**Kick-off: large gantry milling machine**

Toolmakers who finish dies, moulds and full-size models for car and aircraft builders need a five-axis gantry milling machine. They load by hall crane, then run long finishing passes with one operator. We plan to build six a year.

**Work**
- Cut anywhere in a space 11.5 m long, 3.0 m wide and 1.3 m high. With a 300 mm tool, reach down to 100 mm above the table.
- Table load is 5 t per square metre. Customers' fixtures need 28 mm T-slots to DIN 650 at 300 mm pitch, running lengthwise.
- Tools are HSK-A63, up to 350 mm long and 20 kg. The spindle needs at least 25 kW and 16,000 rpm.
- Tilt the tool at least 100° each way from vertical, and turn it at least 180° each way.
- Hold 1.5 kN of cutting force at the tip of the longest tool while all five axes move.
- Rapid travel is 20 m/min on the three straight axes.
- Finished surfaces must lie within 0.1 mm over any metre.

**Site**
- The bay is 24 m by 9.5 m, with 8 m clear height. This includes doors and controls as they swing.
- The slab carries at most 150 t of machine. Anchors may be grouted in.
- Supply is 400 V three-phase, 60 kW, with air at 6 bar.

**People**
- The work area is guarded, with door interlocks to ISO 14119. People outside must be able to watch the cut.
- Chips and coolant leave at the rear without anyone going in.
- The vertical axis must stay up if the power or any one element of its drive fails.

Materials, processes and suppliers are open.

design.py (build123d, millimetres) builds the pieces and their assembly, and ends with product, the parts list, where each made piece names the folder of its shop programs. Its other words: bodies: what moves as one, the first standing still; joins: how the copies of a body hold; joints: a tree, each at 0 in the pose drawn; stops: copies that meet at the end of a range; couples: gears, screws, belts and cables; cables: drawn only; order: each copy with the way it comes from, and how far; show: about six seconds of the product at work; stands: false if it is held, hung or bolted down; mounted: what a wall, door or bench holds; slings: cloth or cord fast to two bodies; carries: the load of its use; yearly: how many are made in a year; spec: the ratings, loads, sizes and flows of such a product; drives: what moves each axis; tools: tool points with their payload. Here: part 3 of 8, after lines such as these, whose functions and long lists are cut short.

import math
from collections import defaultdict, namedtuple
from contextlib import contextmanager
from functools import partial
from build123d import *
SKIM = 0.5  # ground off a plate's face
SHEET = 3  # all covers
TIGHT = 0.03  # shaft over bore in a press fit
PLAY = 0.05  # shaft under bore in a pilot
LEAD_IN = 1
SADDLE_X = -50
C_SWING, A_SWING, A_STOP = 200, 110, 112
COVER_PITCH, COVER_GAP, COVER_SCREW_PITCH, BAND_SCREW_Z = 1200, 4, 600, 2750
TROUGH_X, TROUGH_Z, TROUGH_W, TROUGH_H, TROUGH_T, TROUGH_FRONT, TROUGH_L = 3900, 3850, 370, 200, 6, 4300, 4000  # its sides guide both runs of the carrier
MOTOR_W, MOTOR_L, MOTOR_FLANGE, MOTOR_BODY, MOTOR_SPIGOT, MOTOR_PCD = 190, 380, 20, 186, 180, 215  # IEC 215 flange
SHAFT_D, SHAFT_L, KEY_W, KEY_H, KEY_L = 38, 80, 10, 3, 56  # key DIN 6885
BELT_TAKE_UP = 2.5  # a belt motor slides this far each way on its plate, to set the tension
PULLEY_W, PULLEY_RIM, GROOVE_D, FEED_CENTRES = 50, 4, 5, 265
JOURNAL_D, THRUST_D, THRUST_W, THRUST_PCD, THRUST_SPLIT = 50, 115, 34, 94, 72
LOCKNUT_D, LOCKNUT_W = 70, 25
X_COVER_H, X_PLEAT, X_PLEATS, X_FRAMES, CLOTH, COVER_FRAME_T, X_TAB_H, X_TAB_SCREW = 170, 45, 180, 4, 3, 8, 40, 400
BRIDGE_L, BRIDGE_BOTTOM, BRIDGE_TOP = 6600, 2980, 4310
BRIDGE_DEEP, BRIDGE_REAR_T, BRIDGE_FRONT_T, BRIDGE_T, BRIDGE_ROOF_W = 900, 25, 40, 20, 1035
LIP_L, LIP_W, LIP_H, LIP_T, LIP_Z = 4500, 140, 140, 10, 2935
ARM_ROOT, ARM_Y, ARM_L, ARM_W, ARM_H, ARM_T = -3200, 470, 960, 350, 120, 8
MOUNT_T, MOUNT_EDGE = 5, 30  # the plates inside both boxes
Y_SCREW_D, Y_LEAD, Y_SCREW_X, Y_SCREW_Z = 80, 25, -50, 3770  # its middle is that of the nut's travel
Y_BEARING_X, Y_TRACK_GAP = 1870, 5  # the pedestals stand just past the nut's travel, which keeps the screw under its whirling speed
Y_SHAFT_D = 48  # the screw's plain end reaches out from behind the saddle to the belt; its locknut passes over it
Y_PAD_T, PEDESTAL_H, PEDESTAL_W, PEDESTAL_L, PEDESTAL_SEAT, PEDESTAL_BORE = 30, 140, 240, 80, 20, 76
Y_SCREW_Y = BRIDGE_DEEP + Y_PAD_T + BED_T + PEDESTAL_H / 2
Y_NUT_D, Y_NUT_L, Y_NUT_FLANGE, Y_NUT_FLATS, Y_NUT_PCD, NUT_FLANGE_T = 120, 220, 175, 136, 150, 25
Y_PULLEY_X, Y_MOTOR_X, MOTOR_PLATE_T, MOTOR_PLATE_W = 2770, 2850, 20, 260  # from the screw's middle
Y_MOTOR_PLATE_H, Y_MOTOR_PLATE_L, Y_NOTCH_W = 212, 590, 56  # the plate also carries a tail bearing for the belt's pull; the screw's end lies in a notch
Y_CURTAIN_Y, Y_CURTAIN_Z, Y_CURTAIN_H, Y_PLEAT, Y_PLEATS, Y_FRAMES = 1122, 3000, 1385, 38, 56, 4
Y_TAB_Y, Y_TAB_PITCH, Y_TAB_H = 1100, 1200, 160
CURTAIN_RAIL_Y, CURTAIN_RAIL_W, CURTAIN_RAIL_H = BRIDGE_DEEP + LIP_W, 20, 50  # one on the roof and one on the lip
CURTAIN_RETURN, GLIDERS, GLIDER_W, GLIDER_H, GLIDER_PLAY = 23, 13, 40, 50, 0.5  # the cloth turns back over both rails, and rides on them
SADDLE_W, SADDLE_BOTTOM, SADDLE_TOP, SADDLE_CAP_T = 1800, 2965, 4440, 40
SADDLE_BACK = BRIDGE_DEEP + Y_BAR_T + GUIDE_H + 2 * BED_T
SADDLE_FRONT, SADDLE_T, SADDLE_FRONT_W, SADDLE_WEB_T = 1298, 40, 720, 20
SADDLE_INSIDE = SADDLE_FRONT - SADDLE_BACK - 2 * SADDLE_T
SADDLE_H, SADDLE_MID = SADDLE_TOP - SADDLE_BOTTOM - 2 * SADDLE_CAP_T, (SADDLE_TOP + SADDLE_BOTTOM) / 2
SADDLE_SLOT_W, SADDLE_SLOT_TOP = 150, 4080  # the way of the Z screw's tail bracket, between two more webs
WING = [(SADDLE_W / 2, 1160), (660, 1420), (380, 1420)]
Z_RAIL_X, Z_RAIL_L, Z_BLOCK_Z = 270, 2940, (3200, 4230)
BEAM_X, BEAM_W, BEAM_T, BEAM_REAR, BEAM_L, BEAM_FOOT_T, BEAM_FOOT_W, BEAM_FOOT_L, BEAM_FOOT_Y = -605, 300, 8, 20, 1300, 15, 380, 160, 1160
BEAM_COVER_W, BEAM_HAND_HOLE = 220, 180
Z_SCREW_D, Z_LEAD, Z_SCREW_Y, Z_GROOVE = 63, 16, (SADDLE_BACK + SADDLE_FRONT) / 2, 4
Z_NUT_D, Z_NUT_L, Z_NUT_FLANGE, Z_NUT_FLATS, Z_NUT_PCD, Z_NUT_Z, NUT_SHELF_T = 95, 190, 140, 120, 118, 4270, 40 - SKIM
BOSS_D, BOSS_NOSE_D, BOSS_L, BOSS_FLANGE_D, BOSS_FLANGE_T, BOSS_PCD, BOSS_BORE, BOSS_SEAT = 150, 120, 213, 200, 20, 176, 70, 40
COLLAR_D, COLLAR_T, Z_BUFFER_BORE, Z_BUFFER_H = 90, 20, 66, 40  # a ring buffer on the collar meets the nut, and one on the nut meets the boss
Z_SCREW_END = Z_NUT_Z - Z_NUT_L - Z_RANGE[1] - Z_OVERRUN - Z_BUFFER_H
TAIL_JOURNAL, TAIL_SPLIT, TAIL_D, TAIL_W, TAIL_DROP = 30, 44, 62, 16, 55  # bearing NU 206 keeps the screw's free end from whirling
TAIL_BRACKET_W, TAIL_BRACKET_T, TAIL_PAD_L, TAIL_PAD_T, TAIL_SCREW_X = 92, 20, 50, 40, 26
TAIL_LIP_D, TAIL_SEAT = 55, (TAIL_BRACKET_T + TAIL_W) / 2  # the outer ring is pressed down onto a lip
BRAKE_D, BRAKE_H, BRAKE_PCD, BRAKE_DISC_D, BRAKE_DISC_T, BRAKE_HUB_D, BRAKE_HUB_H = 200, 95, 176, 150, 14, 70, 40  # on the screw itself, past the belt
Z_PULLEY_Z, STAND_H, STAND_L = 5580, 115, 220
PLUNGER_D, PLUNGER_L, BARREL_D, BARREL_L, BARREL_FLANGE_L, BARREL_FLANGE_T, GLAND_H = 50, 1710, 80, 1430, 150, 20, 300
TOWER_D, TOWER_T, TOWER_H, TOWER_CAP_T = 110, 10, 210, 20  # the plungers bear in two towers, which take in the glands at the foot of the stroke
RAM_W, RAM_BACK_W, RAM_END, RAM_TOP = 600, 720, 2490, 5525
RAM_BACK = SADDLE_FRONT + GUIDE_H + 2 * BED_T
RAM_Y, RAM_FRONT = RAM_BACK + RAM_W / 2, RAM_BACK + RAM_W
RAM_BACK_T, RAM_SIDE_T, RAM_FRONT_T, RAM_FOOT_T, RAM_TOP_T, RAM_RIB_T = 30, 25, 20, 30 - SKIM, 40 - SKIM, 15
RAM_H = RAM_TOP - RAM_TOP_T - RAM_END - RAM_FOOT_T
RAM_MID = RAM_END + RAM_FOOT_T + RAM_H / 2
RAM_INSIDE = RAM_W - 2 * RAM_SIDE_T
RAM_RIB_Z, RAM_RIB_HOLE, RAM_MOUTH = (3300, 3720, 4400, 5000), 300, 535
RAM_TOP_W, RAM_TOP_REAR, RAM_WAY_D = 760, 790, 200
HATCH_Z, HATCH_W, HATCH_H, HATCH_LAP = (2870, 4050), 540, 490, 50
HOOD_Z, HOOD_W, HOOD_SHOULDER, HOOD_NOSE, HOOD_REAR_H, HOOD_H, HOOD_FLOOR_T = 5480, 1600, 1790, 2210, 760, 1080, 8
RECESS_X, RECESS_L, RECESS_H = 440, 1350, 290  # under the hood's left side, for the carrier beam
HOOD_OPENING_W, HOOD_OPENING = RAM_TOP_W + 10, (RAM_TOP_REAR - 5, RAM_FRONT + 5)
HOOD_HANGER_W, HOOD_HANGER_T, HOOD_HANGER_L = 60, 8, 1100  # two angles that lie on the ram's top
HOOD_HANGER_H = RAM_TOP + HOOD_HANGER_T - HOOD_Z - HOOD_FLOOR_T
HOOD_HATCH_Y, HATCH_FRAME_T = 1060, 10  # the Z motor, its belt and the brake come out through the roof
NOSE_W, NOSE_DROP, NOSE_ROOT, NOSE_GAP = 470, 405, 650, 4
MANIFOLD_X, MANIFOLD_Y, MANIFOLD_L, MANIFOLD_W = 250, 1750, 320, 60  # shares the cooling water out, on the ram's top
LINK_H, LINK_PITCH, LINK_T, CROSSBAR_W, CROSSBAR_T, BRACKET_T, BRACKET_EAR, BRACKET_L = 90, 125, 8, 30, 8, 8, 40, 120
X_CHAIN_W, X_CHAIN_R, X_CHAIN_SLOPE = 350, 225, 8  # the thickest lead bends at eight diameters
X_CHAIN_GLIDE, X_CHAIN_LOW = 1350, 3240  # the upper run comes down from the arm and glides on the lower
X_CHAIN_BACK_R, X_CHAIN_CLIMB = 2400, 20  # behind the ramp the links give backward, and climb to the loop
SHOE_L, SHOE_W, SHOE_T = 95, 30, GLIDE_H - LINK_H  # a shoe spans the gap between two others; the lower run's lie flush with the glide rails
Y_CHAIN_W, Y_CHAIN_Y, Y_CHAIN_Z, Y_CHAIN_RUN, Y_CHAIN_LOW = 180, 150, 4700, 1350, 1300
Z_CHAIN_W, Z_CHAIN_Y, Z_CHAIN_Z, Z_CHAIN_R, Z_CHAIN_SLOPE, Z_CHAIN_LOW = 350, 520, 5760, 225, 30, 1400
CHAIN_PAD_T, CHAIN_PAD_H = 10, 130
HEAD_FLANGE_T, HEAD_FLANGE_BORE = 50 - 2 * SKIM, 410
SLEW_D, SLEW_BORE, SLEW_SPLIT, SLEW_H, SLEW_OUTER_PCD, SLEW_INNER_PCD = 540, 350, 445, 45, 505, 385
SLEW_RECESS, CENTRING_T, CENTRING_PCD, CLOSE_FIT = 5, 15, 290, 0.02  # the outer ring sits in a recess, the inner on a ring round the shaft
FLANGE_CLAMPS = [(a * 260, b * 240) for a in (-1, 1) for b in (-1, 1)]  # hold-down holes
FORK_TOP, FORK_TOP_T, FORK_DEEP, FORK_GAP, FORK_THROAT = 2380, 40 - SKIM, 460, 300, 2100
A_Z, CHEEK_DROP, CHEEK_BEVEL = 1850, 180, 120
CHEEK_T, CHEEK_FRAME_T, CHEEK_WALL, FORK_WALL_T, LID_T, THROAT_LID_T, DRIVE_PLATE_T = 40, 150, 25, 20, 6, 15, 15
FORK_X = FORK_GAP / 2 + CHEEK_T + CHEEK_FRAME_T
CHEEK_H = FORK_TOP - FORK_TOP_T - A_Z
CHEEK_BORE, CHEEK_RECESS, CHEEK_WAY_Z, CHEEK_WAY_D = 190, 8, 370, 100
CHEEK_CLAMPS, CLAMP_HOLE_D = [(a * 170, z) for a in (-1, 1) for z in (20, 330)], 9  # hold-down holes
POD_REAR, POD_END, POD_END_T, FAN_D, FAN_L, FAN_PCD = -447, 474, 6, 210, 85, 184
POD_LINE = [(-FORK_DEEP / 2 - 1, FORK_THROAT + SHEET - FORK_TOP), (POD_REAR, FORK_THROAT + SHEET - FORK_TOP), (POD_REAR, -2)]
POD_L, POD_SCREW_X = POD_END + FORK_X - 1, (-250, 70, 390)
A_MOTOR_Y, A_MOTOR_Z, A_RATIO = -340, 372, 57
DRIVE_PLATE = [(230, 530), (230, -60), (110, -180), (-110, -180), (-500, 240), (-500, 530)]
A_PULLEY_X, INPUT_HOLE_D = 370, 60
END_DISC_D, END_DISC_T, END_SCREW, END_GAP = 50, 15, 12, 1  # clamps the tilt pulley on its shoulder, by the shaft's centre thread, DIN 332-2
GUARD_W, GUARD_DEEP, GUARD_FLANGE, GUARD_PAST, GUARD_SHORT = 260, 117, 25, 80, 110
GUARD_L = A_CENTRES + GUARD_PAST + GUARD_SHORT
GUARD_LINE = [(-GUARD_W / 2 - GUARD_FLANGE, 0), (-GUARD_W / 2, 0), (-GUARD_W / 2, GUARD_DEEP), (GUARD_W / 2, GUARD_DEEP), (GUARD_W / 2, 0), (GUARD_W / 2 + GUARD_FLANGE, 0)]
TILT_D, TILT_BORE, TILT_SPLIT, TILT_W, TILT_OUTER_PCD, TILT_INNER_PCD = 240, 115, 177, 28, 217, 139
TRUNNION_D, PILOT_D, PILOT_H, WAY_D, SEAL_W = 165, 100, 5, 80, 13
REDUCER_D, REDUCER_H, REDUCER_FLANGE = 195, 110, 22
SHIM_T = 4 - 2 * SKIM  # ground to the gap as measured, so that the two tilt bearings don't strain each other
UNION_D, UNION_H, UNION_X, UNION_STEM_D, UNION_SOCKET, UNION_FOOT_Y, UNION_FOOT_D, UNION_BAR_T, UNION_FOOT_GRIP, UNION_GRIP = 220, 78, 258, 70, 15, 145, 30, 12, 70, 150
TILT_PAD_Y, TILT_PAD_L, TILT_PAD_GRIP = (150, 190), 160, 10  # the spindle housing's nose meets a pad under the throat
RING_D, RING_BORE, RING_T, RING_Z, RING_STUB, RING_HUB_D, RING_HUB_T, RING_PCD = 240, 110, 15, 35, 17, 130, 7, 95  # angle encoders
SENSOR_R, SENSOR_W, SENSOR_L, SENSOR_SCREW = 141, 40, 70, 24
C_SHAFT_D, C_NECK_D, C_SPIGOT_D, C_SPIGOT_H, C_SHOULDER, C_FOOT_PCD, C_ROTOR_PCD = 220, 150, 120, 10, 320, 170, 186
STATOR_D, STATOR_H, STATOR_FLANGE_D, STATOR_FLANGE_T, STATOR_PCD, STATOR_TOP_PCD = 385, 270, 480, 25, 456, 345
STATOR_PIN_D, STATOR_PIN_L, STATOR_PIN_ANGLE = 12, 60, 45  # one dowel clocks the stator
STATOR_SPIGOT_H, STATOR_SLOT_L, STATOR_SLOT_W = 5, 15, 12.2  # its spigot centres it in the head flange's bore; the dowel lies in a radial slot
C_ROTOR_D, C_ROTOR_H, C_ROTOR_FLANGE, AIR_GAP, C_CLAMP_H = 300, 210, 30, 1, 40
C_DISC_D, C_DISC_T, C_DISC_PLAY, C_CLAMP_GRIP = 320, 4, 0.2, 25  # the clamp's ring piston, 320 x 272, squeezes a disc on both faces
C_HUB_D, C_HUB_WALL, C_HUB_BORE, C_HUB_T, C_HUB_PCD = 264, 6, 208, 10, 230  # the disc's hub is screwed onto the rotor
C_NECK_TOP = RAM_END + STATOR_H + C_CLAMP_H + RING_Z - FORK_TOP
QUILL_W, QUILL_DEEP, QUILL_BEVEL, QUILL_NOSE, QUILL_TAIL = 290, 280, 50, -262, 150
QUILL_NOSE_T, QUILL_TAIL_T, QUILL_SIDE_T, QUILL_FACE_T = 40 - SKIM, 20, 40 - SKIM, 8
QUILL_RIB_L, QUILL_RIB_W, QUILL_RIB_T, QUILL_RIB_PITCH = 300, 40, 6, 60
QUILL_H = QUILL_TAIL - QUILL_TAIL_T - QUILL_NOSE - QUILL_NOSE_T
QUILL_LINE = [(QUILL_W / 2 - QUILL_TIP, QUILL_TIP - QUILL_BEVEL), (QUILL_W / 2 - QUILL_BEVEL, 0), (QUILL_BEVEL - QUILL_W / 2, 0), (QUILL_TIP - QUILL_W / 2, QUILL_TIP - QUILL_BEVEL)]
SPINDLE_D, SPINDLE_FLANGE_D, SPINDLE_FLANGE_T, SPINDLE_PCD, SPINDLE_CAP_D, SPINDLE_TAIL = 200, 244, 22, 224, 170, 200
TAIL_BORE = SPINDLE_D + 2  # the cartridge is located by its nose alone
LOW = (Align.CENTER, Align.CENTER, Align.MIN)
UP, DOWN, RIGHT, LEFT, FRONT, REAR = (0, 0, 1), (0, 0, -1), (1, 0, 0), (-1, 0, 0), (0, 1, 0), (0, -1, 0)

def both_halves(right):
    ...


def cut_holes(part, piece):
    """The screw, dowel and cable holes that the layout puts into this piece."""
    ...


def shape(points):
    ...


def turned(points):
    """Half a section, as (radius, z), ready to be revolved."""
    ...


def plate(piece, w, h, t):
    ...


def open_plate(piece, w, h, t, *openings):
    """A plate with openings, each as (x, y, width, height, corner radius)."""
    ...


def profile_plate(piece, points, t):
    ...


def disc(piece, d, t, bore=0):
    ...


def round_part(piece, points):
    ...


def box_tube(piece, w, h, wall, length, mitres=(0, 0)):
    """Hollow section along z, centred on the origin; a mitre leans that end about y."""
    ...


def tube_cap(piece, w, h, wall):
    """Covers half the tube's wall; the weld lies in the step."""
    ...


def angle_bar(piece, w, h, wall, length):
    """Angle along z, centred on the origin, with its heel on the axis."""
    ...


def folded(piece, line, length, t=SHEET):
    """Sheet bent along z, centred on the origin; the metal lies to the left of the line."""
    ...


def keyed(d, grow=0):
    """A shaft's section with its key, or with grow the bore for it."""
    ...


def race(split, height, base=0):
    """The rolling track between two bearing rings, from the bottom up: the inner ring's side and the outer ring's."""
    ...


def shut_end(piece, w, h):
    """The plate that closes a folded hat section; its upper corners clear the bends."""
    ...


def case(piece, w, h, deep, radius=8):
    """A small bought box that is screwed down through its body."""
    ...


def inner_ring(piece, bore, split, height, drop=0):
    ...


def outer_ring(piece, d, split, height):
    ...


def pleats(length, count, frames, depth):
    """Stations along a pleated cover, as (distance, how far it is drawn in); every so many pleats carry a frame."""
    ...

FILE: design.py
def bridge_way_cover(piece, length):
    """Runs along x from 0; y = 0 is its back and z = 0 its lower edge. Both edges turn back to gliders that straddle the rails."""
    def cloth(depth):
        crest = [(x, depth - drawn_in) for x, drawn_in in pleats(length, Y_PLEATS, Y_FRAMES, depth - CLOTH)]
        return shape(crest + [(x, y - CLOTH) for x, y in reversed(crest)])

    rail, back = CURTAIN_RAIL_Y + CURTAIN_RAIL_W / 2 - Y_CURTAIN_Y, SADDLE_BACK - Y_CURTAIN_Y
    low, high, slot = SADDLE_BOTTOM - Y_CURTAIN_Z, SADDLE_TOP - Y_CURTAIN_Z, CURTAIN_RAIL_W / 2 + GLIDER_PLAY
    floor = LIP_Z + LIP_H - CURTAIN_RAIL_H - Y_CURTAIN_Z
    glider = Pos(rail, 0) * shape(both_halves([(GLIDER_W / 2, -1), (GLIDER_W / 2, GLIDER_H), (slot, GLIDER_H), (slot, floor)]))
    frame = shape([(Y_PLEAT, low), (Y_PLEAT, high), (back, high), (back, high - Y_TAB_H), (-CLOTH, high - Y_TAB_H), (-CLOTH, low + Y_TAB_H), (back, low + Y_TAB_H), (back, low)])
    with BuildPart() as edge:
        extrude(Plane.XZ.offset(-Y_PLEAT) * cloth(CURTAIN_RETURN), amount=Y_PLEAT - rail + GLIDER_W / 2, dir=REAR)
        extrude(Sketch([Plane.YZ.offset((k + 1) * length / (GLIDERS + 1)) * glider for k in range(GLIDERS)]), amount=COVER_FRAME_T, dir=RIGHT)
    with BuildPart() as cover:
        extrude(cloth(Y_PLEAT), amount=Y_CURTAIN_H, dir=UP)
        add([edge.part, edge.part.mirror(Plane.XY.offset(Y_CURTAIN_H / 2))])
        for x in (0, length - COVER_FRAME_T):
            extrude(Plane.YZ.offset(x) * frame, amount=COVER_FRAME_T, dir=RIGHT)
        cut_holes(cover, piece)
    return cover.part


def make_pleated_way_cover_right():
    return bridge_way_cover("Pleated way cover right", (BRIDGE_L - SADDLE_W) / 2 - SADDLE_X)


def make_pleated_way_cover_left():
    return bridge_way_cover("Pleated way cover left", (BRIDGE_L - SADDLE_W) / 2 + SADDLE_X)


# ================================================================ Y drive
def make_pedestal_pad():
    return plate("Pedestal pad", PEDESTAL_L + 2 * MOUNT_EDGE, PEDESTAL_W + MOUNT_EDGE, Y_PAD_T)


def bored_block(piece, bore, seat=0):
    """The bore is its z axis, and its foot faces -y."""
    with BuildPart() as part:
        Box(PEDESTAL_W, PEDESTAL_H, PEDESTAL_L, align=LOW)
        Cylinder(bore / 2, PEDESTAL_L, align=LOW, mode=Mode.SUBTRACT)
        if seat:
            with Locations((0, 0, PEDESTAL_L - PEDESTAL_SEAT)):
                Cylinder(seat / 2, PEDESTAL_SEAT, align=LOW, mode=Mode.SUBTRACT)
        chamfer(part.edges().filter_by(GeomType.CIRCLE).group_by(Axis.Z)[-1], LEAD_IN)
        cut_holes(part, piece)
    return part.part


def make_screw_pedestal():
    return bored_block("Screw pedestal", PEDESTAL_BORE, THRUST_D)


def make_nut_bracket():
    return bored_block("Nut bracket", Y_NUT_D)


Y_SHOULDER = Y_BEARING_X + PEDESTAL_L - PEDESTAL_SEAT
JOURNAL_L = THRUST_W + LOCKNUT_W + 1
Y_TAIL_X = Y_MOTOR_X + TAIL_SEAT - TAIL_W


def make_y_ball_screw():
    """Along z, with its driven end up; the ball track is left plain."""
    shoulder = [(Y_SCREW_D / 2, Y_BEARING_X - Y_TRACK_GAP), (THRUST_SPLIT / 2 - 4, Y_BEARING_X - Y_TRACK_GAP), (THRUST_SPLIT / 2 - 4, Y_SHOULDER), (JOURNAL_D / 2, Y_SHOULDER), (JOURNAL_D / 2, Y_SHOULDER + JOURNAL_L), (0, Y_SHOULDER + JOURNAL_L)]
    step = (TAIL_JOURNAL + TAIL_SPLIT) / 4
    tail = [(0, Y_PULLEY_X), (step, Y_PULLEY_X), (step, Y_TAIL_X), *spigot(TAIL_JOURNAL + CLOSE_FIT, Y_TAIL_X, Y_TAIL_X + TAIL_W), (0, Y_TAIL_X + TAIL_W)]
    with BuildPart() as screw:
        revolve(turned([(r, -z) for r, z in reversed(shoulder)] + shoulder), Axis.Z)
        with Locations((0, 0, Y_SHOULDER)):
            Cylinder(Y_SHAFT_D / 2, Y_PULLEY_X - Y_SHOULDER, align=LOW)
        extrude(Plane.XY.offset(Y_PULLEY_X) * keyed(SHAFT_D + TIGHT), amount=PULLEY_W)
        revolve(turned(tail), Axis.Z)
    return screw.part


def ball_nut(piece, screw, d, length, flange, flats):
    """The flange's bearing face lies on z = 0, the body below it."""
    with BuildPart() as nut:
        with BuildSketch():
            Circle(flange / 2)
            Rectangle(flange, flats, mode=Mode.INTERSECT)
        extrude(amount=NUT_FLANGE_T)
        with Locations((0, 0, -length)):
            Cylinder((d - PLAY) / 2, length, align=LOW)
        Cylinder(screw / 2 + PLAY, 2 * length, mode=Mode.SUBTRACT)
        cut_holes(nut, piece)
    return nut.part


def make_y_ball_nut():
    return ball_nut("Y ball nut", Y_SCREW_D, Y_NUT_D, Y_NUT_L, Y_NUT_FLANGE, Y_NUT_FLATS)


def make_y_motor_plate():
    """The motor's axis is its origin, and the screw's lies on +x."""
    with BuildPart() as part:
        with BuildSketch():
            with Locations((-MOTOR_PLATE_W / 2, BRIDGE_DEEP - Y_SCREW_Y)):
                Rectangle(Y_MOTOR_PLATE_L, Y_MOTOR_PLATE_H, align=Align.MIN)
            Circle(MOTOR_SPIGOT / 2 + BELT_TAKE_UP, mode=Mode.SUBTRACT)
            with Locations((FEED_CENTRES, 0)):
                Circle(Y_NOTCH_W / 2, mode=Mode.SUBTRACT)
                Rectangle(Y_NOTCH_W, Y_MOTOR_PLATE_H, align=(Align.CENTER, Align.MIN), mode=Mode.SUBTRACT)
        extrude(amount=MOTOR_PLATE_T)
        cut_holes(part, "Y motor plate")
    return part.part


# ================================================================ saddle
def make_saddle_back():
    return plate("Saddle back", SADDLE_W, SADDLE_H, SADDLE_T)


def make_saddle_front():
    return open_plate("Saddle front", SADDLE_FRONT_W, SADDLE_H, SADDLE_T, (0, SADDLE_SLOT_TOP - SADDLE_MID - SADDLE_H / 2, SADDLE_SLOT_W, SADDLE_H, 30))


def make_saddle_web():
    return plate("Saddle web", SADDLE_INSIDE, SADDLE_H, SADDLE_WEB_T)


def make_saddle_inner_web():
    return plate("Saddle inner web", SADDLE_INSIDE, SADDLE_H, SADDLE_WEB_T)


def make_nut_shelf():
    return pierced_plate("Nut shelf", SADDLE_SLOT_W, SADDLE_INSIDE, NUT_SHELF_T, Z_NUT_D)


def saddle_cap(piece, slot_l, bores=()):
    outline = both_halves([(SADDLE_W / 2, SADDLE_BACK), *WING, (WING[-1][0], SADDLE_FRONT)])
    with BuildPart() as cap:
        with BuildSketch():
            add(shape([(x, y - Z_SCREW_Y) for x, y in outline]))
            with Locations((0, -SADDLE_INSIDE / 2)):
                RectangleRounded(SADDLE_SLOT_W, slot_l, 10, align=(Align.CENTER, Align.MIN), mode=Mode.SUBTRACT)
            for x in bores:
                with Locations((x, 0)):
                    Circle(BARREL_D / 2 + 2, mode=Mode.SUBTRACT)
        extrude(amount=SADDLE_CAP_T, dir=UP)
        cut_holes(cap, piece)
    return cap.part


def make_saddle_top():
    return saddle_cap("Saddle top", SADDLE_INSIDE, (Z_RAIL_X, -Z_RAIL_X))


def make_saddle_bottom():
    return saddle_cap("Saddle bottom", 2 * SADDLE_INSIDE)


WING_WIDTHS = [math.dist(a, b) for a, b in zip(WING, WING[1:])]


def make_wing_slope_cover():
    return plate("Wing slope cover", WING_WIDTHS[0] - COVER_GAP, SADDLE_TOP - SADDLE_BOTTOM, SHEET)


def make_wing_front_cover():
    return plate("Wing front cover", WING_WIDTHS[1] - COVER_GAP, SADDLE_TOP - SADDLE_BOTTOM, SHEET)


def make_carrier_beam():
    return box_tube("Carrier beam", BEAM_W, BEAM_W, BEAM_T, BEAM_L)


def make_carrier_beam_foot():
    return plate("Carrier beam foot", BEAM_FOOT_W, BEAM_FOOT_L, BEAM_FOOT_T)


def make_carrier_beam_cap():
    return tube_cap("Carrier beam cap", BEAM_W, BEAM_W, BEAM_T)


def make_carrier_beam_cover():
    return case("Carrier beam cover", BEAM_COVER_W, BEAM_COVER_W, SHEET)


# ================================================================ Z drive
Z_SHOULDER = RAM_TOP + BOSS_FLANGE_T - BOSS_SEAT
BRAKE_Z = RAM_TOP + STAND_H + MOTOR_PLATE_T
TAIL_THREAD_L = COLLAR_T + LOCKNUT_W + 1


def make_z_ball_screw():
    """The shoulder under its bearing is z = 0; the ball track is drawn as rings."""
    r, end = Z_SCREW_D / 2, Z_SCREW_END - Z_SHOULDER
    starts = [end + Z_LEAD * k for k in range(1, int((-end - BOSS_L) // Z_LEAD))]
    track = [point for z in starts for point in ((r, z), (r - Z_GROOVE, z + Z_GROOVE), (r, z + 2 * Z_GROOVE))]
    neck, step = Z_PULLEY_Z - Z_SHOULDER, (TAIL_JOURNAL + TAIL_SPLIT) / 4
    tail = [(JOURNAL_D / 2, end), (JOURNAL_D / 2, end - TAIL_THREAD_L), (step, end - TAIL_THREAD_L), (step, end - TAIL_DROP),
            *spigot(TAIL_JOURNAL + CLOSE_FIT, end - TAIL_DROP, end - TAIL_DROP - TAIL_W), (0, end - TAIL_DROP - TAIL_W)]
    with BuildPart() as screw:
        revolve(turned([*tail[::-1], (r, end), *track, (r, 0), (JOURNAL_D / 2, 0), (JOURNAL_D / 2, JOURNAL_L), (JOURNAL_D / 2 - 2, JOURNAL_L), (JOURNAL_D / 2 - 2, neck), (0, neck)]), Axis.Z)
        extrude(Plane.XY.offset(neck) * keyed(SHAFT_D + TIGHT), amount=BRAKE_Z + BRAKE_HUB_H - Z_PULLEY_Z)
    return screw.part


def make_z_stop_collar():
    return disc("Z stop collar", COLLAR_D, COLLAR_T, JOURNAL_D + SKIM)


def make_z_buffer():
    return disc("Z buffer", COLLAR_D, Z_BUFFER_H, Z_BUFFER_BORE)


def separable_ring(d, bore, height):
    with BuildPart() as ring:
        with BuildSketch():
            Circle(d / 2)
            Circle(bore / 2, mode=Mode.SUBTRACT)
        extrude(amount=height)
        chamfer(ring.edges().filter_by(GeomType.CIRCLE), LEAD_IN)
    return ring.part


def make_tail_bearing_inner_ring():
    """It has no ribs, so the rollers slide over it."""
    return separable_ring(TAIL_SPLIT, TAIL_JOURNAL, TAIL_W)


def make_tail_bearing_outer_ring():
    """Its rollers and cage stay in it, and are drawn as one with it."""
    return separable_ring(TAIL_D, TAIL_SPLIT + 2 * PLAY, TAIL_W)


def make_tail_bracket():
    """The screw's axis is its origin."""
    with BuildPart() as bracket:
        with BuildSketch():
            Circle(TAIL_BRACKET_W / 2)
            Rectangle(TAIL_BRACKET_W, RAM_BACK - Z_SCREW_Y - 2, align=(Align.CENTER, Align.MIN))
            Circle(TAIL_LIP_D / 2, mode=Mode.SUBTRACT)
        extrude(amount=TAIL_BRACKET_T)
        with Locations((0, 0, TAIL_BRACKET_T - TAIL_SEAT)):
            Cylinder((TAIL_D - CLOSE_FIT) / 2, TAIL_SEAT, align=LOW, mode=Mode.SUBTRACT)
        cut_holes(bracket, "Tail bracket")
    return bracket.part


def make_tail_pad():
    return plate("Tail pad", TAIL_BRACKET_W, TAIL_PAD_L, TAIL_PAD_T)


def brake_rotor(grow):
    hub, rim, low = BRAKE_HUB_D / 2 + grow, BRAKE_DISC_D / 2 + grow, (BRAKE_HUB_H - BRAKE_DISC_T) / 2 - grow
    return [(hub, 0), (hub, low), (rim, low), (rim, BRAKE_HUB_H - low), (hub, BRAKE_HUB_H - low), (hub, BRAKE_HUB_H + grow), (0, BRAKE_HUB_H + grow)]


def make_screw_brake_case():
    """Springs, armature and coil are inside."""
    return round_part("Screw brake case", [(0, BRAKE_H), (BRAKE_D / 2, BRAKE_H), (BRAKE_D / 2, 0), *brake_rotor(AIR_GAP)])


def make_screw_brake_rotor():
    with BuildPart() as rotor:
        revolve(turned([(0, 0), *brake_rotor(0)]), Axis.Z)
        extrude(keyed(SHAFT_D, PLAY), amount=BRAKE_HUB_H, mode=Mode.SUBTRACT)
    return rotor.part


def make_brake_plate():
    return pierced_plate("Brake plate", MOTOR_PLATE_W, STAND_L, MOTOR_PLATE_T, INPUT_HOLE_D + MOTOR_PLATE_T)


def make_brake_stand():
    return plate("Brake stand", STAND_L, STAND_H, MOTOR_PLATE_T)


def make_z_ball_nut():
    return ball_nut("Z ball nut", Z_SCREW_D, Z_NUT_D, Z_NUT_L, Z_NUT_FLANGE, Z_NUT_FLATS)


BOSS_OUTSIDE = [(BOSS_NOSE_D / 2 - 2 * LEAD_IN, -BOSS_L), (BOSS_NOSE_D / 2, 2 * LEAD_IN - BOSS_L), (BOSS_NOSE_D / 2, -RAM_TOP_T), ((BOSS_D - PLAY) / 2 - 2 * LEAD_IN, -RAM_TOP_T),
                ((BOSS_D - PLAY) / 2, 2 * LEAD_IN - RAM_TOP_T), ((BOSS_D - PLAY) / 2, 0), (BOSS_FLANGE_D / 2, 0), (BOSS_FLANGE_D / 2, BOSS_FLANGE_T)]
BOSS_INSIDE = [(THRUST_D / 2 + LEAD_IN, BOSS_FLANGE_T), (THRUST_D / 2, BOSS_FLANGE_T - LEAD_IN), (THRUST_D / 2, BOSS_FLANGE_T - BOSS_SEAT), (THRUST_SPLIT / 2 + 2, BOSS_FLANGE_T - BOSS_SEAT), (THRUST_SPLIT / 2 + 2, -BOSS_SEAT), (BOSS_BORE / 2, -BOSS_SEAT), (BOSS_BORE / 2, -BOSS_L)]


def make_screw_boss():
    return round_part("Screw boss", BOSS_OUTSIDE + BOSS_INSIDE)


def make_z_motor_plate():
    return pierced_plate("Z motor plate", MOTOR_PLATE_W, STAND_L, MOTOR_PLATE_T, MOTOR_SPIGOT + 2 * BELT_TAKE_UP)


def make_z_motor_stand():
    return plate("Z motor stand", STAND_L, STAND_H, MOTOR_PLATE_T)


def make_balance_cylinder_barrel():
    """Hangs by its flange from z = 0."""
    with BuildPart() as barrel:
        Box(BARREL_FLANGE_L, BARREL_D + 4, BARREL_FLANGE_T, align=LOW)
        with Locations((0, 0, -BARREL_L)):
            Cylinder(BARREL_D / 2, BARREL_L + GLAND_H, align=LOW)
        with Locations((0, 0, BARREL_FLANGE_T - BARREL_L)):
            Cylinder(PLUNGER_D / 2 + PLAY, BARREL_L + GLAND_H, align=LOW, mode=Mode.SUBTRACT)
        cut_holes(barrel, "Balance cylinder barrel")
    return barrel.part


def make_balance_cylinder_plunger():
    return disc("Balance cylinder plunger", PLUNGER_D, PLUNGER_L)


def make_plunger_tower():
    return disc("Plunger tower", TOWER_D, TOWER_H, TOWER_D - 2 * TOWER_T)


def make_plunger_tower_cap():
    return disc("Plunger tower cap", TOWER_D, TOWER_CAP_T)


# ================================================================ ram and hood
def make_ram_back():
    return plate("Ram back", RAM_BACK_W, RAM_H, RAM_BACK_T)


def make_ram_side():
    return plate("Ram side", RAM_W - RAM_BACK_T - RAM_FRONT_T, RAM_H, RAM_SIDE_T)


def make_ram_front():
    with BuildPart() as front:
        with BuildSketch():
            Rectangle(RAM_W, RAM_H)
            with Locations(*((0, z - RAM_MID) for z in HATCH_Z)):
                RectangleRounded(HATCH_W - 2 * HATCH_LAP, HATCH_H - 2 * HATCH_LAP, 40, mode=Mode.SUBTRACT)
        extrude(amount=RAM_FRONT_T)
        cut_holes(front, "Ram front")
    return front.part


def pierced_plate(piece, w, h, t, bore):
    with BuildPart() as part:
        with BuildSketch():
            Rectangle(w, h)
            Circle(bore / 2, mode=Mode.SUBTRACT)
        extrude(amount=t)
        cut_holes(part, piece)
    return part.part


def make_ram_rib():
    return pierced_plate("Ram rib", RAM_INSIDE, RAM_W - RAM_BACK_T - RAM_FRONT_T, RAM_RIB_T, RAM_RIB_HOLE)


def make_ram_foot():
    return pierced_plate("Ram foot", RAM_BACK_W, RAM_W, RAM_FOOT_T, RAM_MOUTH)


def make_ram_top():
    """The screw's axis is its origin."""
    with BuildPart() as top:
        with BuildSketch():
            with Locations((0, RAM_TOP_REAR - Z_SCREW_Y)):
                Rectangle(RAM_TOP_W, RAM_FRONT - RAM_TOP_REAR, align=(Align.CENTER, Align.MIN))
            Circle(BOSS_D / 2, mode=Mode.SUBTRACT)
            with Locations((0, RAM_Y - Z_SCREW_Y)):
                Circle(RAM_WAY_D / 2, mode=Mode.SUBTRACT)
            with GridLocations(2 * Z_RAIL_X, 0, 2, 1):
                Circle(TOWER_D / 2 - TOWER_T, mode=Mode.SUBTRACT)
        extrude(amount=RAM_TOP_T)
        cut_holes(top, "Ram top")
    return top.part


def make_ram_hatch():
    return case("Ram hatch", HATCH_W, HATCH_H, SHEET)


def make_water_manifold():
    return case("Water manifold", MANIFOLD_L, MANIFOLD_W, MANIFOLD_W, 4)


HOOD_RISE = HOOD_H - HOOD_REAR_H
HOOD_CORNER = [(HOOD_W / 2, HOOD_SHOULDER), (NOSE_W / 2, HOOD_NOSE)]
NOSE_DEEP = HOOD_NOSE - RAM_FRONT - NOSE_GAP


def hood_floor(piece, edge):
    rear, front = HOOD_OPENING
    return profile_plate(piece, [(0, 0), *edge, *HOOD_CORNER, (0, HOOD_NOSE), (0, front), (HOOD_OPENING_W / 2, front), (HOOD_OPENING_W / 2, rear), (0, rear)], HOOD_FLOOR_T)


def make_hood_floor():
    return hood_floor("Hood floor", [(HOOD_W / 2, 0)])


def make_hood_left_floor():
    return hood_floor("Hood left floor", [(RECESS_X, 0), (RECESS_X, RECESS_L), (HOOD_W / 2, RECESS_L)])


def make_hood_hanger():
    return angle_bar("Hood hanger", HOOD_HANGER_W, HOOD_HANGER_H, HOOD_HANGER_T, HOOD_HANGER_L)


RECESS_W, RECESS_WALL_H = HOOD_W / 2 - RECESS_X + SHEET, RECESS_H - HOOD_FLOOR_T


def make_hood_recess_side():
    return plate("Hood recess side", RECESS_L, RECESS_WALL_H, SHEET)

def make_hood_recess_end():
    return plate("Hood recess end", RECESS_W, RECESS_WALL_H, SHEET)


def make_hood_recess_top():
    return plate("Hood recess top", RECESS_W, RECESS_L + SHEET, SHEET)


def make_hood_rear():
    return plate("Hood rear", HOOD_W + 2 * SHEET, HOOD_REAR_H, SHEET)


def hood_side(piece, start):
    return profile_plate(piece, [*start, (HOOD_SHOULDER, 0), (HOOD_SHOULDER, HOOD_H), (0, HOOD_REAR_H)], SHEET)


def make_hood_right_side():
    return hood_side("Hood right side", [(0, 0)])


def make_hood_left_side():
    return hood_side("Hood left side", [(0, RECESS_H), (RECESS_L, RECESS_H), (RECESS_L, 0)])


def make_hood_corner():
    return plate("Hood corner", math.dist(*HOOD_CORNER), HOOD_H, SHEET)


def make_hood_front():
    return plate("Hood front", NOSE_W, HOOD_H + NOSE_DROP, SHEET)


ROOF_L = math.hypot(HOOD_SHOULDER, HOOD_RISE)
ROOF_HATCH = ROOF_L * (HOOD_HATCH_Y / HOOD_SHOULDER - 0.5)


def make_hood_roof():
    """One half; the hatch's opening lies across the seam."""
    with BuildPart() as roof:
        with BuildSketch():
            Rectangle(HOOD_W / 2 + SHEET, ROOF_L, align=(Align.MIN, Align.CENTER))
            with Locations((0, ROOF_HATCH)):
                RectangleRounded(HATCH_W - 2 * HATCH_LAP, HATCH_H - 2 * HATCH_LAP, 40, mode=Mode.SUBTRACT)
        extrude(amount=SHEET)
    return roof.part


def make_hood_hatch_frame():
    with BuildPart() as frame:
        with BuildSketch():
            RectangleRounded(HATCH_W, HATCH_H, 8)
            RectangleRounded(HATCH_W - 2 * HATCH_LAP, HATCH_H - 2 * HATCH_LAP, 40, mode=Mode.SUBTRACT)
        extrude(amount=HATCH_FRAME_T)
        cut_holes(frame, "Hood hatch frame")
    return frame.part


def make_hood_crown():
    return profile_plate("Hood crown", both_halves([(x + SHEET, y - HOOD_SHOULDER + k * SHEET) for k, (x, y) in enumerate(HOOD_CORNER)]), SHEET)


def make_hood_nose_side():
    return profile_plate("Hood nose side", [(0, 0), (0, -NOSE_DROP), (-NOSE_DEEP, -NOSE_ROOT), (-NOSE_DEEP, 0)], SHEET)


def make_hood_chin():
    return plate("Hood chin", NOSE_W, math.hypot(NOSE_DEEP, NOSE_ROOT - NOSE_DROP), SHEET)


def make_hood_carrier_pad():
    return plate("Hood carrier pad", Z_CHAIN_W + 2 * BRACKET_EAR, CHAIN_PAD_H, CHAIN_PAD_T)


# ================================================================ cable carriers
def track(moves, step):
    """Points along a carrier that leaves the origin along +x. A move is a length, or (degrees to the left, radius)."""
    legs = [(move, 0) if not isinstance(move, tuple) else (abs(math.radians(move[0])) * move[1], math.copysign(1 / move[1], move[0])) for move in moves]
    total = sum(length for length, _ in legs) - 2 * LINK_H / 3
    count = round(total / step) // 2 * 2 + 1
    points = []
    for k in range(count + 1):
        left, x, y, heading = LINK_H / 2 + k * (total + LINK_H / 6) / count, 0, 0, 0
        for length, curve in legs:
            run = max(min(left, length), 0)
            chord = 2 * math.sin(curve * run / 2) / curve if curve else run
            x, y = x + chord * math.cos(heading + curve * run / 2), y + chord * math.sin(heading + curve * run / 2)
            heading, left = heading + curve * run, left - run
        points.append((x, y))
    return points


def sag(degrees, radius):
    return radius * (1 - math.cos(math.radians(degrees)))


X_CHAIN_Z = BRIDGE_TOP + ARM_H / 2
X_LOWER_Z = TROUGH_Z + TROUGH_T + LINK_H / 2
X_UPPER_Z = X_LOWER_Z + LINK_H + 2 * SHOE_T + PLAY
X_CHAIN_RAMP = (X_CHAIN_Z - X_UPPER_Z - sag(X_CHAIN_SLOPE, 4 * X_CHAIN_R + X_CHAIN_BACK_R)) / math.sin(math.radians(X_CHAIN_SLOPE))
X_CHAIN_RISE = (X_LOWER_Z + 2 * X_CHAIN_R - X_UPPER_Z - sag(X_CHAIN_CLIMB, X_CHAIN_R + X_CHAIN_BACK_R)) / math.sin(math.radians(X_CHAIN_CLIMB))
X_CHAIN = [LINK_PITCH, (-X_CHAIN_SLOPE, 4 * X_CHAIN_R), X_CHAIN_RAMP, (X_CHAIN_SLOPE, X_CHAIN_BACK_R), X_CHAIN_GLIDE,
           (X_CHAIN_CLIMB, X_CHAIN_BACK_R), X_CHAIN_RISE, (-180 - X_CHAIN_CLIMB, X_CHAIN_R), X_CHAIN_LOW]
LOWER_RUN_Z = BRIDGE_TOP + CHAIN_PAD_T + BRACKET_T + LINK_H / 2
Y_CHAIN = [Y_CHAIN_RUN, (-180, (Y_CHAIN_Z - LOWER_RUN_Z) / 2), Y_CHAIN_LOW]
Z_CHAIN_RAMP = (Z_CHAIN_Z - LOWER_RUN_Z - 2 * Z_CHAIN_R) / math.sin(math.radians(Z_CHAIN_SLOPE))
Z_CHAIN = [LINK_H, (-Z_CHAIN_SLOPE, Z_CHAIN_R), Z_CHAIN_RAMP, (Z_CHAIN_SLOPE - 180, Z_CHAIN_R), Z_CHAIN_LOW]


def carrier_link(span, width, over_shoes):
    """Two side plates and two crossbars; a gliding link has two bevelled shoes on the inside of its bend."""
    with BuildPart() as link:
        with BuildSketch(Plane.XY.offset(width / 2 - LINK_T), Plane.XY.offset(-width / 2)):
            SlotOverall(span + 0.8 * LINK_H, LINK_H)
        extrude(amount=LINK_T)
        with GridLocations(0, LINK_H - CROSSBAR_T - 2, 1, 2):
            Box(CROSSBAR_W, CROSSBAR_T, width - 2 * LINK_T)
        if over_shoes:
            shoe = shape(both_halves([(SHOE_L / 2 - SHOE_T, -LINK_H / 2 - SHOE_T), (SHOE_L / 2, -LINK_H / 2)]))
            for z in (over_shoes / 2 - SHOE_W, -over_shoes / 2):
                extrude(Plane.XY.offset(z) * shoe, amount=SHOE_W, dir=UP)
    return link.part


def foot_sizes(width, gliding):
    """How wide a carrier's foot is, and how far its sole lies under the last pin. In a trough it lies between the side plates, flush with them."""
    return (width - 2 * LINK_T, LINK_H / 2) if gliding else (width + 2 * BRACKET_EAR, LINK_H / 2 + BRACKET_T)


def carrier(piece, moves, width, gliding=False):
    """Outer and inner links in turn, with a flange at the moving end and a foot at the fixed one."""
    pins = track(moves, LINK_PITCH)
    spots = [Pos((a[0] + b[0]) / 2, (a[1] + b[1]) / 2) * Rot(0, 0, math.degrees(math.atan2(b[1] - a[1], b[0] - a[0]))) for a, b in zip(pins, pins[1:])]
    links = [carrier_link(math.dist(*pins[:2]), w, width * gliding) for w in (width, width - 2 * LINK_T)]
    foot_w, sole = foot_sizes(width, gliding)
    with BuildPart() as ends:
        with BuildSketch(Plane.YZ):
            Rectangle(LINK_H + 2 * LINK_T, width + 2 * BRACKET_EAR)
            Rectangle(LINK_H - 2 * CROSSBAR_T, width - 4 * LINK_T, mode=Mode.SUBTRACT)
        extrude(amount=BRACKET_T)
        with Locations(*((0, 0, z) for z in (width / 2 - LINK_T, -width / 2))):
            Box(LINK_H / 2, LINK_H / 2, LINK_T, align=(Align.MIN, Align.CENTER, Align.MIN))
        with Locations((pins[-1][0], pins[-1][1] - sole + (BRACKET_T + 1) / 2)):
            Box(BRACKET_L, BRACKET_T + 1, foot_w)
        cut_holes(ends, piece)
    with BuildPart() as chain:
        add([*ends.solids(), *(spot * links[k % 2] for k, spot in enumerate(spots))], clean=False)
    return chain.part


def make_cable_carrier_chain_x():
    return carrier("Cable carrier chain X", X_CHAIN, X_CHAIN_W, gliding=True)


def make_cable_carrier_chain_y():
    return carrier("Cable carrier chain Y", Y_CHAIN, Y_CHAIN_W)


def make_cable_carrier_chain_z():
    return carrier("Cable carrier chain Z", Z_CHAIN, Z_CHAIN_W)


# ================================================================ head: C axis
SLEW_Z = RAM_END - HEAD_FLANGE_T + SLEW_RECESS - SLEW_H


def make_head_flange():
    """The face that meets the ram is z = 0; the recess centres the bearing's outer ring, and the bore the stator."""
    with BuildPart() as flange:
        with BuildSketch():
            Rectangle(RAM_BACK_W, RAM_W)
            Circle(HEAD_FLANGE_BORE / 2, mode=Mode.SUBTRACT)
            with Locations(*FLANGE_CLAMPS):
                Circle(CLAMP_HOLE_D / 2, mode=Mode.SUBTRACT)
        extrude(amount=HEAD_FLANGE_T)
        with Locations((0, 0, HEAD_FLANGE_T - SLEW_RECESS)):
            Cylinder((SLEW_D + CLOSE_FIT) / 2, SLEW_RECESS, align=LOW, mode=Mode.SUBTRACT)
        cut_holes(flange, "Head flange")
    return flange.part


def make_centring_ring():
    return disc("Centring ring", SLEW_BORE - CLOSE_FIT, CENTRING_T, C_SHAFT_D - PLAY + CLOSE_FIT)


def make_slewing_bearing_inner_ring():
    return inner_ring("Slewing bearing inner ring", SLEW_BORE, SLEW_SPLIT, SLEW_H, SLEW_Z - FORK_TOP)


def make_slewing_bearing_outer_ring():
    return outer_ring("Slewing bearing outer ring", SLEW_D, SLEW_SPLIT, SLEW_H)


def spigot(d, start, end):
    """A step of a turned piece that goes into a bore, with its lead-in at the far end."""
    return [(d / 2, start), (d / 2, end - math.copysign(LEAD_IN, end - start)), (d / 2 - LEAD_IN, end)]


C_SHAFT_FOOT = spigot(C_SPIGOT_D - PLAY, 0, -C_SPIGOT_H)
C_SHAFT_BODY = [*spigot(C_SHAFT_D - PLAY, 0, C_SHOULDER), *spigot(C_NECK_D, C_SHOULDER, C_NECK_TOP), *spigot(RING_BORE - PLAY, C_NECK_TOP, C_NECK_TOP + RING_STUB)]


def make_fork_shaft():
    return round_part("Fork shaft", [(WAY_D / 2, -C_SPIGOT_H), *C_SHAFT_FOOT[::-1], *C_SHAFT_BODY, (WAY_D / 2, C_NECK_TOP + RING_STUB)])


def make_torque_motor_rotor():
    """Its inner flange lies on z = 0."""
    low = C_ROTOR_FLANGE - C_ROTOR_H
    return round_part("Torque motor rotor", [(C_SHAFT_D / 2, low), (C_ROTOR_D / 2, low), (C_ROTOR_D / 2, C_ROTOR_FLANGE), (C_NECK_D / 2 + 1, C_ROTOR_FLANGE), (C_NECK_D / 2 + 1, 0), (C_SHAFT_D / 2, 0)])


def make_torque_motor_stator():
    r = STATOR_D / 2
    jacket = [point for z in range(2 * STATOR_FLANGE_T, STATOR_H - 2 * STATOR_FLANGE_T, 2 * STATOR_FLANGE_T) for point in ((r, z), (r - 4, z + 4), (r - 4, z + STATOR_FLANGE_T), (r, z + STATOR_FLANGE_T + 4))]
    bore = C_ROTOR_D / 2 + AIR_GAP
    foot = [(bore, 0), (r, 0), (r, -STATOR_SPIGOT_H), *spigot(HEAD_FLANGE_BORE - PLAY, 0, -STATOR_SPIGOT_H)[::-1]]
    with BuildPart() as stator:
        revolve(turned([*foot, (STATOR_FLANGE_D / 2, 0), (STATOR_FLANGE_D / 2, STATOR_FLANGE_T), (r, STATOR_FLANGE_T), *jacket, (r, STATOR_H), (bore, STATOR_H)]), Axis.Z)
        with BuildSketch():
            with PolarLocations(STATOR_PCD / 2, 1, STATOR_PIN_ANGLE):
                SlotOverall(STATOR_SLOT_L, STATOR_SLOT_W)
        extrude(amount=STATOR_FLANGE_T, mode=Mode.SUBTRACT)
        cut_holes(stator, "Torque motor stator")
    return stator.part


C_HUB_DROP = RAM_END + STATOR_H - FORK_TOP - C_SHOULDER - C_ROTOR_FLANGE


def make_fork_brake():
    """It stands on the stator; the ring piston and its seals are inside."""
    bore, rim, low = C_HUB_D / 2 + AIR_GAP, C_DISC_D / 2 + AIR_GAP, (C_CLAMP_H - C_DISC_T) / 2 - C_DISC_PLAY
    jaws = [(bore, C_CLAMP_H - low), (rim, C_CLAMP_H - low), (rim, low), (bore, low)]
    return round_part("Fork brake", [(bore, 0), (STATOR_D / 2, 0), (STATOR_D / 2, C_CLAMP_H), (bore, C_CLAMP_H), *jaws])


def make_fork_brake_disc():
    """Its hub stands on z = 0, the rotor's top face."""
    hub, inside, low = C_HUB_D / 2, C_HUB_D / 2 - C_HUB_WALL, C_HUB_DROP + (C_CLAMP_H - C_DISC_T) / 2
    rim = [(hub, low), (C_DISC_D / 2, low), (C_DISC_D / 2, low + C_DISC_T), (inside, low + C_DISC_T)]
    return round_part("Fork brake disc", [(C_HUB_BORE / 2, 0), (hub, 0), *rim, (inside, C_HUB_T), (C_HUB_BORE / 2, C_HUB_T)])


def make_encoder_ring():
    """Its hub is piloted on the shaft's stub and screwed to the end face."""
    top = RING_STUB + RING_HUB_T
    return round_part("Encoder ring", [(RING_BORE / 2, 1), (RING_D / 2, 1), (RING_D / 2, RING_T), (RING_HUB_D / 2, RING_T), (RING_HUB_D / 2, top), (WAY_D / 2, top), (WAY_D / 2, RING_STUB), (RING_BORE / 2, RING_STUB)])


def make_encoder_head():
    return case("Encoder head", SENSOR_W, SENSOR_L, RING_Z + RING_T, 4)


# ================================================================ head: fork and A axis
def cheek_outline(inset=0):
    half, drop = FORK_DEEP / 2 - inset, CHEEK_DROP - inset
    bevel = CHEEK_BEVEL - inset * (2 - math.sqrt(2))
    return both_halves([(half - bevel, -drop), (half, bevel - drop), (half, CHEEK_H)])


def make_fork_top():
    half = FORK_DEEP / 2
    with BuildPart() as top:
        with BuildSketch():
            add(shape([(-FORK_X, half), (FORK_X, half), (FORK_X, -half), (POD_END, -half), (POD_END, POD_REAR), (-FORK_X, POD_REAR)]))
            Circle(C_SPIGOT_D / 2, mode=Mode.SUBTRACT)
        extrude(amount=FORK_TOP_T, dir=UP)
        cut_holes(top, "Fork top")
    return top.part


def make_fork_cheek():
    """The tilt axis is its origin; the recess faces outward."""
    with BuildPart() as cheek:
        with BuildSketch():
            add(shape(cheek_outline()))
            Circle(CHEEK_BORE / 2, mode=Mode.SUBTRACT)
            with Locations((0, CHEEK_WAY_Z)):
                Circle(CHEEK_WAY_D / 2, mode=Mode.SUBTRACT)
            with Locations(*CHEEK_CLAMPS):
                Circle(CLAMP_HOLE_D / 2, mode=Mode.SUBTRACT)
        extrude(amount=CHEEK_T, dir=UP)
        with Locations((0, 0, CHEEK_T - CHEEK_RECESS)):
            Cylinder(TILT_D / 2, CHEEK_RECESS, align=LOW, mode=Mode.SUBTRACT)
        cut_holes(cheek, "Fork cheek")
    return cheek.part


def make_cheek_frame():
    with BuildPart() as frame:
        with BuildSketch():
            add(shape(cheek_outline()))
            add(shape(cheek_outline(CHEEK_WALL)), mode=Mode.SUBTRACT)
        extrude(amount=CHEEK_FRAME_T, dir=UP)
        cut_holes(frame, "Cheek frame")
    return frame.part


FORK_WALL_H = FORK_TOP - FORK_TOP_T - FORK_THROAT - THROAT_LID_T


def make_fork_front_wall():
    return plate("Fork front wall", FORK_GAP, FORK_WALL_H, FORK_WALL_T)


def make_fork_rear_wall():
    return pierced_plate("Fork rear wall", FORK_GAP, FORK_WALL_H, FORK_WALL_T, CHEEK_WAY_D)


def make_fork_throat_lid():
    return plate("Fork throat lid", FORK_GAP - COVER_GAP, FORK_DEEP, THROAT_LID_T)


def make_tilt_stop_pad():
    """Its back lies on z = 0; its face is where the spindle housing's is at the stop."""
    tilt = math.radians(A_STOP)
    face = [(y, FORK_THROAT - A_Z - (QUILL_DEEP / 2 - y * math.cos(tilt)) / math.sin(tilt)) for y in TILT_PAD_Y]
    with BuildPart() as pad:
        extrude(Plane.YZ * shape([(TILT_PAD_Y[1], 0), (TILT_PAD_Y[0], 0), *face]), amount=TILT_PAD_L / 2, both=True)
        cut_holes(pad, "Tilt stop pad")
    return pad.part


def make_cheek_lid():
    return profile_plate("Cheek lid", [(y, z if z < CHEEK_H else z + FORK_TOP_T) for y, z in cheek_outline()], LID_T)


def make_tilt_drive_plate():
    with BuildPart() as part:
        with BuildSketch():
            add(shape(DRIVE_PLATE))
            Circle(INPUT_HOLE_D / 2, mode=Mode.SUBTRACT)
            with Locations((A_MOTOR_Y, A_MOTOR_Z)):
                Circle(MOTOR_SPIGOT / 2 + BELT_TAKE_UP, mode=Mode.SUBTRACT)
        extrude(amount=DRIVE_PLATE_T, dir=UP)
        cut_holes(part, "Tilt drive plate")
    return part.part


def make_belt_guard():
    return folded("Belt guard", GUARD_LINE, GUARD_L)


def make_belt_guard_end():
    return shut_end("Belt guard end", GUARD_W, GUARD_DEEP)


def make_motor_pod():
    return folded("Motor pod", POD_LINE, POD_L)


POD_END_W, POD_END_H = -FORK_DEEP / 2 - POD_REAR + SHEET, FORK_TOP - FORK_THROAT


def make_motor_pod_end():
    return pierced_plate("Motor pod end", POD_END_W, POD_END_H, POD_END_T, 0.7 * FAN_D)


def make_motor_fan():
    with BuildPart() as fan:
        Cylinder(FAN_D / 2, FAN_L, align=LOW)
        fillet(fan.edges().group_by(Axis.Z)[-1], 6)
        with BuildSketch(Plane.XY.offset(FAN_L)):
            with PolarLocations(FAN_D / 4, 8, start_angle=22.5):
                SlotOverall(FAN_D / 5, FAN_D / 12)
        extrude(amount=-FAN_L, mode=Mode.SUBTRACT)
        cut_holes(fan, "Motor fan")
    return fan.part


TILT_X = FORK_GAP / 2 + CHEEK_T - CHEEK_RECESS  # the floor of a cheek's recess
TRUNNION_L = TILT_X - QUILL_W / 2
RING_SEAT = CHEEK_RECESS + RING_Z
TRUNNION_FOOT = spigot(PILOT_D - PLAY, -TRUNNION_L, -TRUNNION_L - PILOT_H)
TRUNNION_BODY = [*spigot(TRUNNION_D, -TRUNNION_L, -SHIM_T), *spigot(TILT_BORE, -SHIM_T, RING_SEAT), *spigot(RING_BORE - PLAY, RING_SEAT, RING_SEAT + RING_STUB)]


def make_trunnion():
    """Its bearing's inner face is z = 0."""
    return round_part("Trunnion", [(WAY_D / 2, -TRUNNION_L - PILOT_H), *TRUNNION_FOOT[::-1], *TRUNNION_BODY, (WAY_D / 2, RING_SEAT + RING_STUB)])


def make_trunnion_shim():
    return disc("Trunnion shim", TRUNNION_D - 2 * LEAD_IN, SHIM_T, TILT_BORE + SKIM)


def make_rotary_union_stator():
    """Its two feet stand on z = 0, the cheek's outer face."""
    base, bore = UNION_X - FORK_GAP / 2 - CHEEK_T, UNION_STEM_D / 2 + PLAY
    with BuildPart() as stator:
        with BuildSketch(Plane.XY.offset(base)):
            SlotCenterToCenter(2 * UNION_FOOT_Y, UNION_FOOT_D)
            Circle(UNION_STEM_D, mode=Mode.SUBTRACT)
        extrude(amount=UNION_BAR_T)
        with GridLocations(2 * UNION_FOOT_Y, 0, 2, 1):
            Cylinder(UNION_FOOT_D / 2, base, align=LOW)
        revolve(turned([(bore, base + UNION_H), (UNION_D / 2, base + UNION_H), (UNION_D / 2, base), (bore, base), *race(UNION_STEM_D, UNION_H, base)[1]]), Axis.Z)
        cut_holes(stator, "Rotary union stator")
    return stator.part


UNION_PLUG_X = SPINDLE_D / 2 - UNION_SOCKET
UNION_L = UNION_X + UNION_H - UNION_PLUG_X


def make_rotary_union_rotor():
    """Its keyed end, on z = 0, carries the contacts and ports that plug into the spindle."""
    track = race(UNION_STEM_D, UNION_H, UNION_L - UNION_H)[0]
    with BuildPart() as rotor:
        revolve(turned([(0, 0), *spigot(UNION_STEM_D, UNION_SOCKET, 0)[:0:-1], *track, (UNION_STEM_D / 2, UNION_L), (0, UNION_L)]), Axis.Z)
        Box(UNION_STEM_D / 2 + KEY_H, KEY_W, UNION_SOCKET, align=(Align.MIN, Align.CENTER, Align.MIN))
        cut_holes(rotor, "Rotary union rotor")
    return rotor.part


def make_tilt_bearing_inner_ring():
    return inner_ring("Tilt bearing inner ring", TILT_BORE, TILT_SPLIT, TILT_W)


def make_tilt_bearing_outer_ring():
    return outer_ring("Tilt bearing outer ring", TILT_D, TILT_SPLIT, TILT_W)


def make_lip_seal():
    r, lip = (CHEEK_BORE + TIGHT) / 2, TRUNNION_D / 2
    return round_part("Lip seal", [(r, 0), (r, SEAL_W), (r - 3, SEAL_W), (r - 3, 3), (lip + 3, 3), (lip + 3, SEAL_W - 3), (lip, SEAL_W - 3), (lip + 1, 0)])


def make_tilt_reducer_case():
    track = race(TRUNNION_D, REDUCER_H / 3, REDUCER_H / 4)[1]
    bore = TRUNNION_D / 2 + PLAY
    return round_part("Tilt reducer case", [(bore, REDUCER_H), (REDUCER_D / 2, REDUCER_H), (REDUCER_D / 2, REDUCER_FLANGE), ((TILT_D - PLAY) / 2, REDUCER_FLANGE), ((TILT_D - PLAY) / 2, 0), (bore, 0), *track])


def make_tilt_reducer_output():
    track, bore = race(TRUNNION_D, REDUCER_H / 3, REDUCER_H / 4)[0], JOURNAL_D / 2 + PLAY
    outside = [(0, -TRUNNION_L - PILOT_H), *TRUNNION_FOOT[::-1], (TRUNNION_D / 2, -TRUNNION_L), *track, (TRUNNION_D / 2, REDUCER_H)]
    return round_part("Tilt reducer output", [*outside, (bore, REDUCER_H), *race(JOURNAL_D, REDUCER_H / 3, REDUCER_H / 2)[1][::-1], (bore, 0), (0, 0)])


def make_tilt_reducer_input():
    """The pulley slides onto its keyed end, which stops short of the hub's face."""
    neck, d = A_PULLEY_X - TILT_X, SHAFT_D - CLOSE_FIT
    end = neck + PULLEY_W - END_GAP
    with BuildPart() as shaft:
        revolve(turned([(0, AIR_GAP), (JOURNAL_D / 2, AIR_GAP), *race(JOURNAL_D, REDUCER_H / 3, REDUCER_H / 2)[0], (JOURNAL_D / 2, neck), *spigot(d, neck, end), (0, end)]), Axis.Z)
        extrude(Plane.XY.offset(neck) * keyed(d), amount=end - neck - LEAD_IN)
        cut_holes(shaft, "Tilt reducer input")
    return shaft.part


def make_pulley_end_disc():
    return disc("Pulley end disc", END_DISC_D, END_DISC_T)


# ================================================================ head: spindle
def quill_ring(piece, t, bore):
    w, d = QUILL_W / 2, QUILL_DEEP / 2
    with BuildPart() as ring:
        with BuildSketch():
            add(shape(both_halves([(w - QUILL_BEVEL, -d), (w, QUILL_BEVEL - d), (w, d - QUILL_BEVEL), (w - QUILL_BEVEL, d)])))
            Circle(bore / 2, mode=Mode.SUBTRACT)
        extrude(amount=t, dir=UP)
        cut_holes(ring, piece)
    return ring.part


def make_spindle_housing_nose():
    return quill_ring("Spindle housing nose", QUILL_NOSE_T, SPINDLE_D)


def make_spindle_housing_tail():
    return quill_ring("Spindle housing tail", QUILL_TAIL_T, TAIL_BORE)


def quill_side(piece):
    """The tilt axis is its origin."""
    with BuildPart() as side:
        with BuildSketch():
            with Locations((0, QUILL_NOSE + QUILL_NOSE_T)):
                Rectangle(QUILL_DEEP - 2 * QUILL_BEVEL, QUILL_H, align=(Align.CENTER, Align.MIN))
            Circle(PILOT_D / 2, mode=Mode.SUBTRACT)
        extrude(amount=QUILL_SIDE_T)
        cut_holes(side, piece)
    return side.part


def make_spindle_housing_side():
    return quill_side("Spindle housing side")


def make_spindle_housing_drive_side():
    return quill_side("Spindle housing drive side")


def make_spindle_housing_rib():
    return plate("Spindle housing rib", QUILL_RIB_L, QUILL_RIB_W, QUILL_RIB_T)


def make_spindle_housing_face():
    return folded("Spindle housing face", QUILL_LINE, QUILL_H, QUILL_FACE_T)
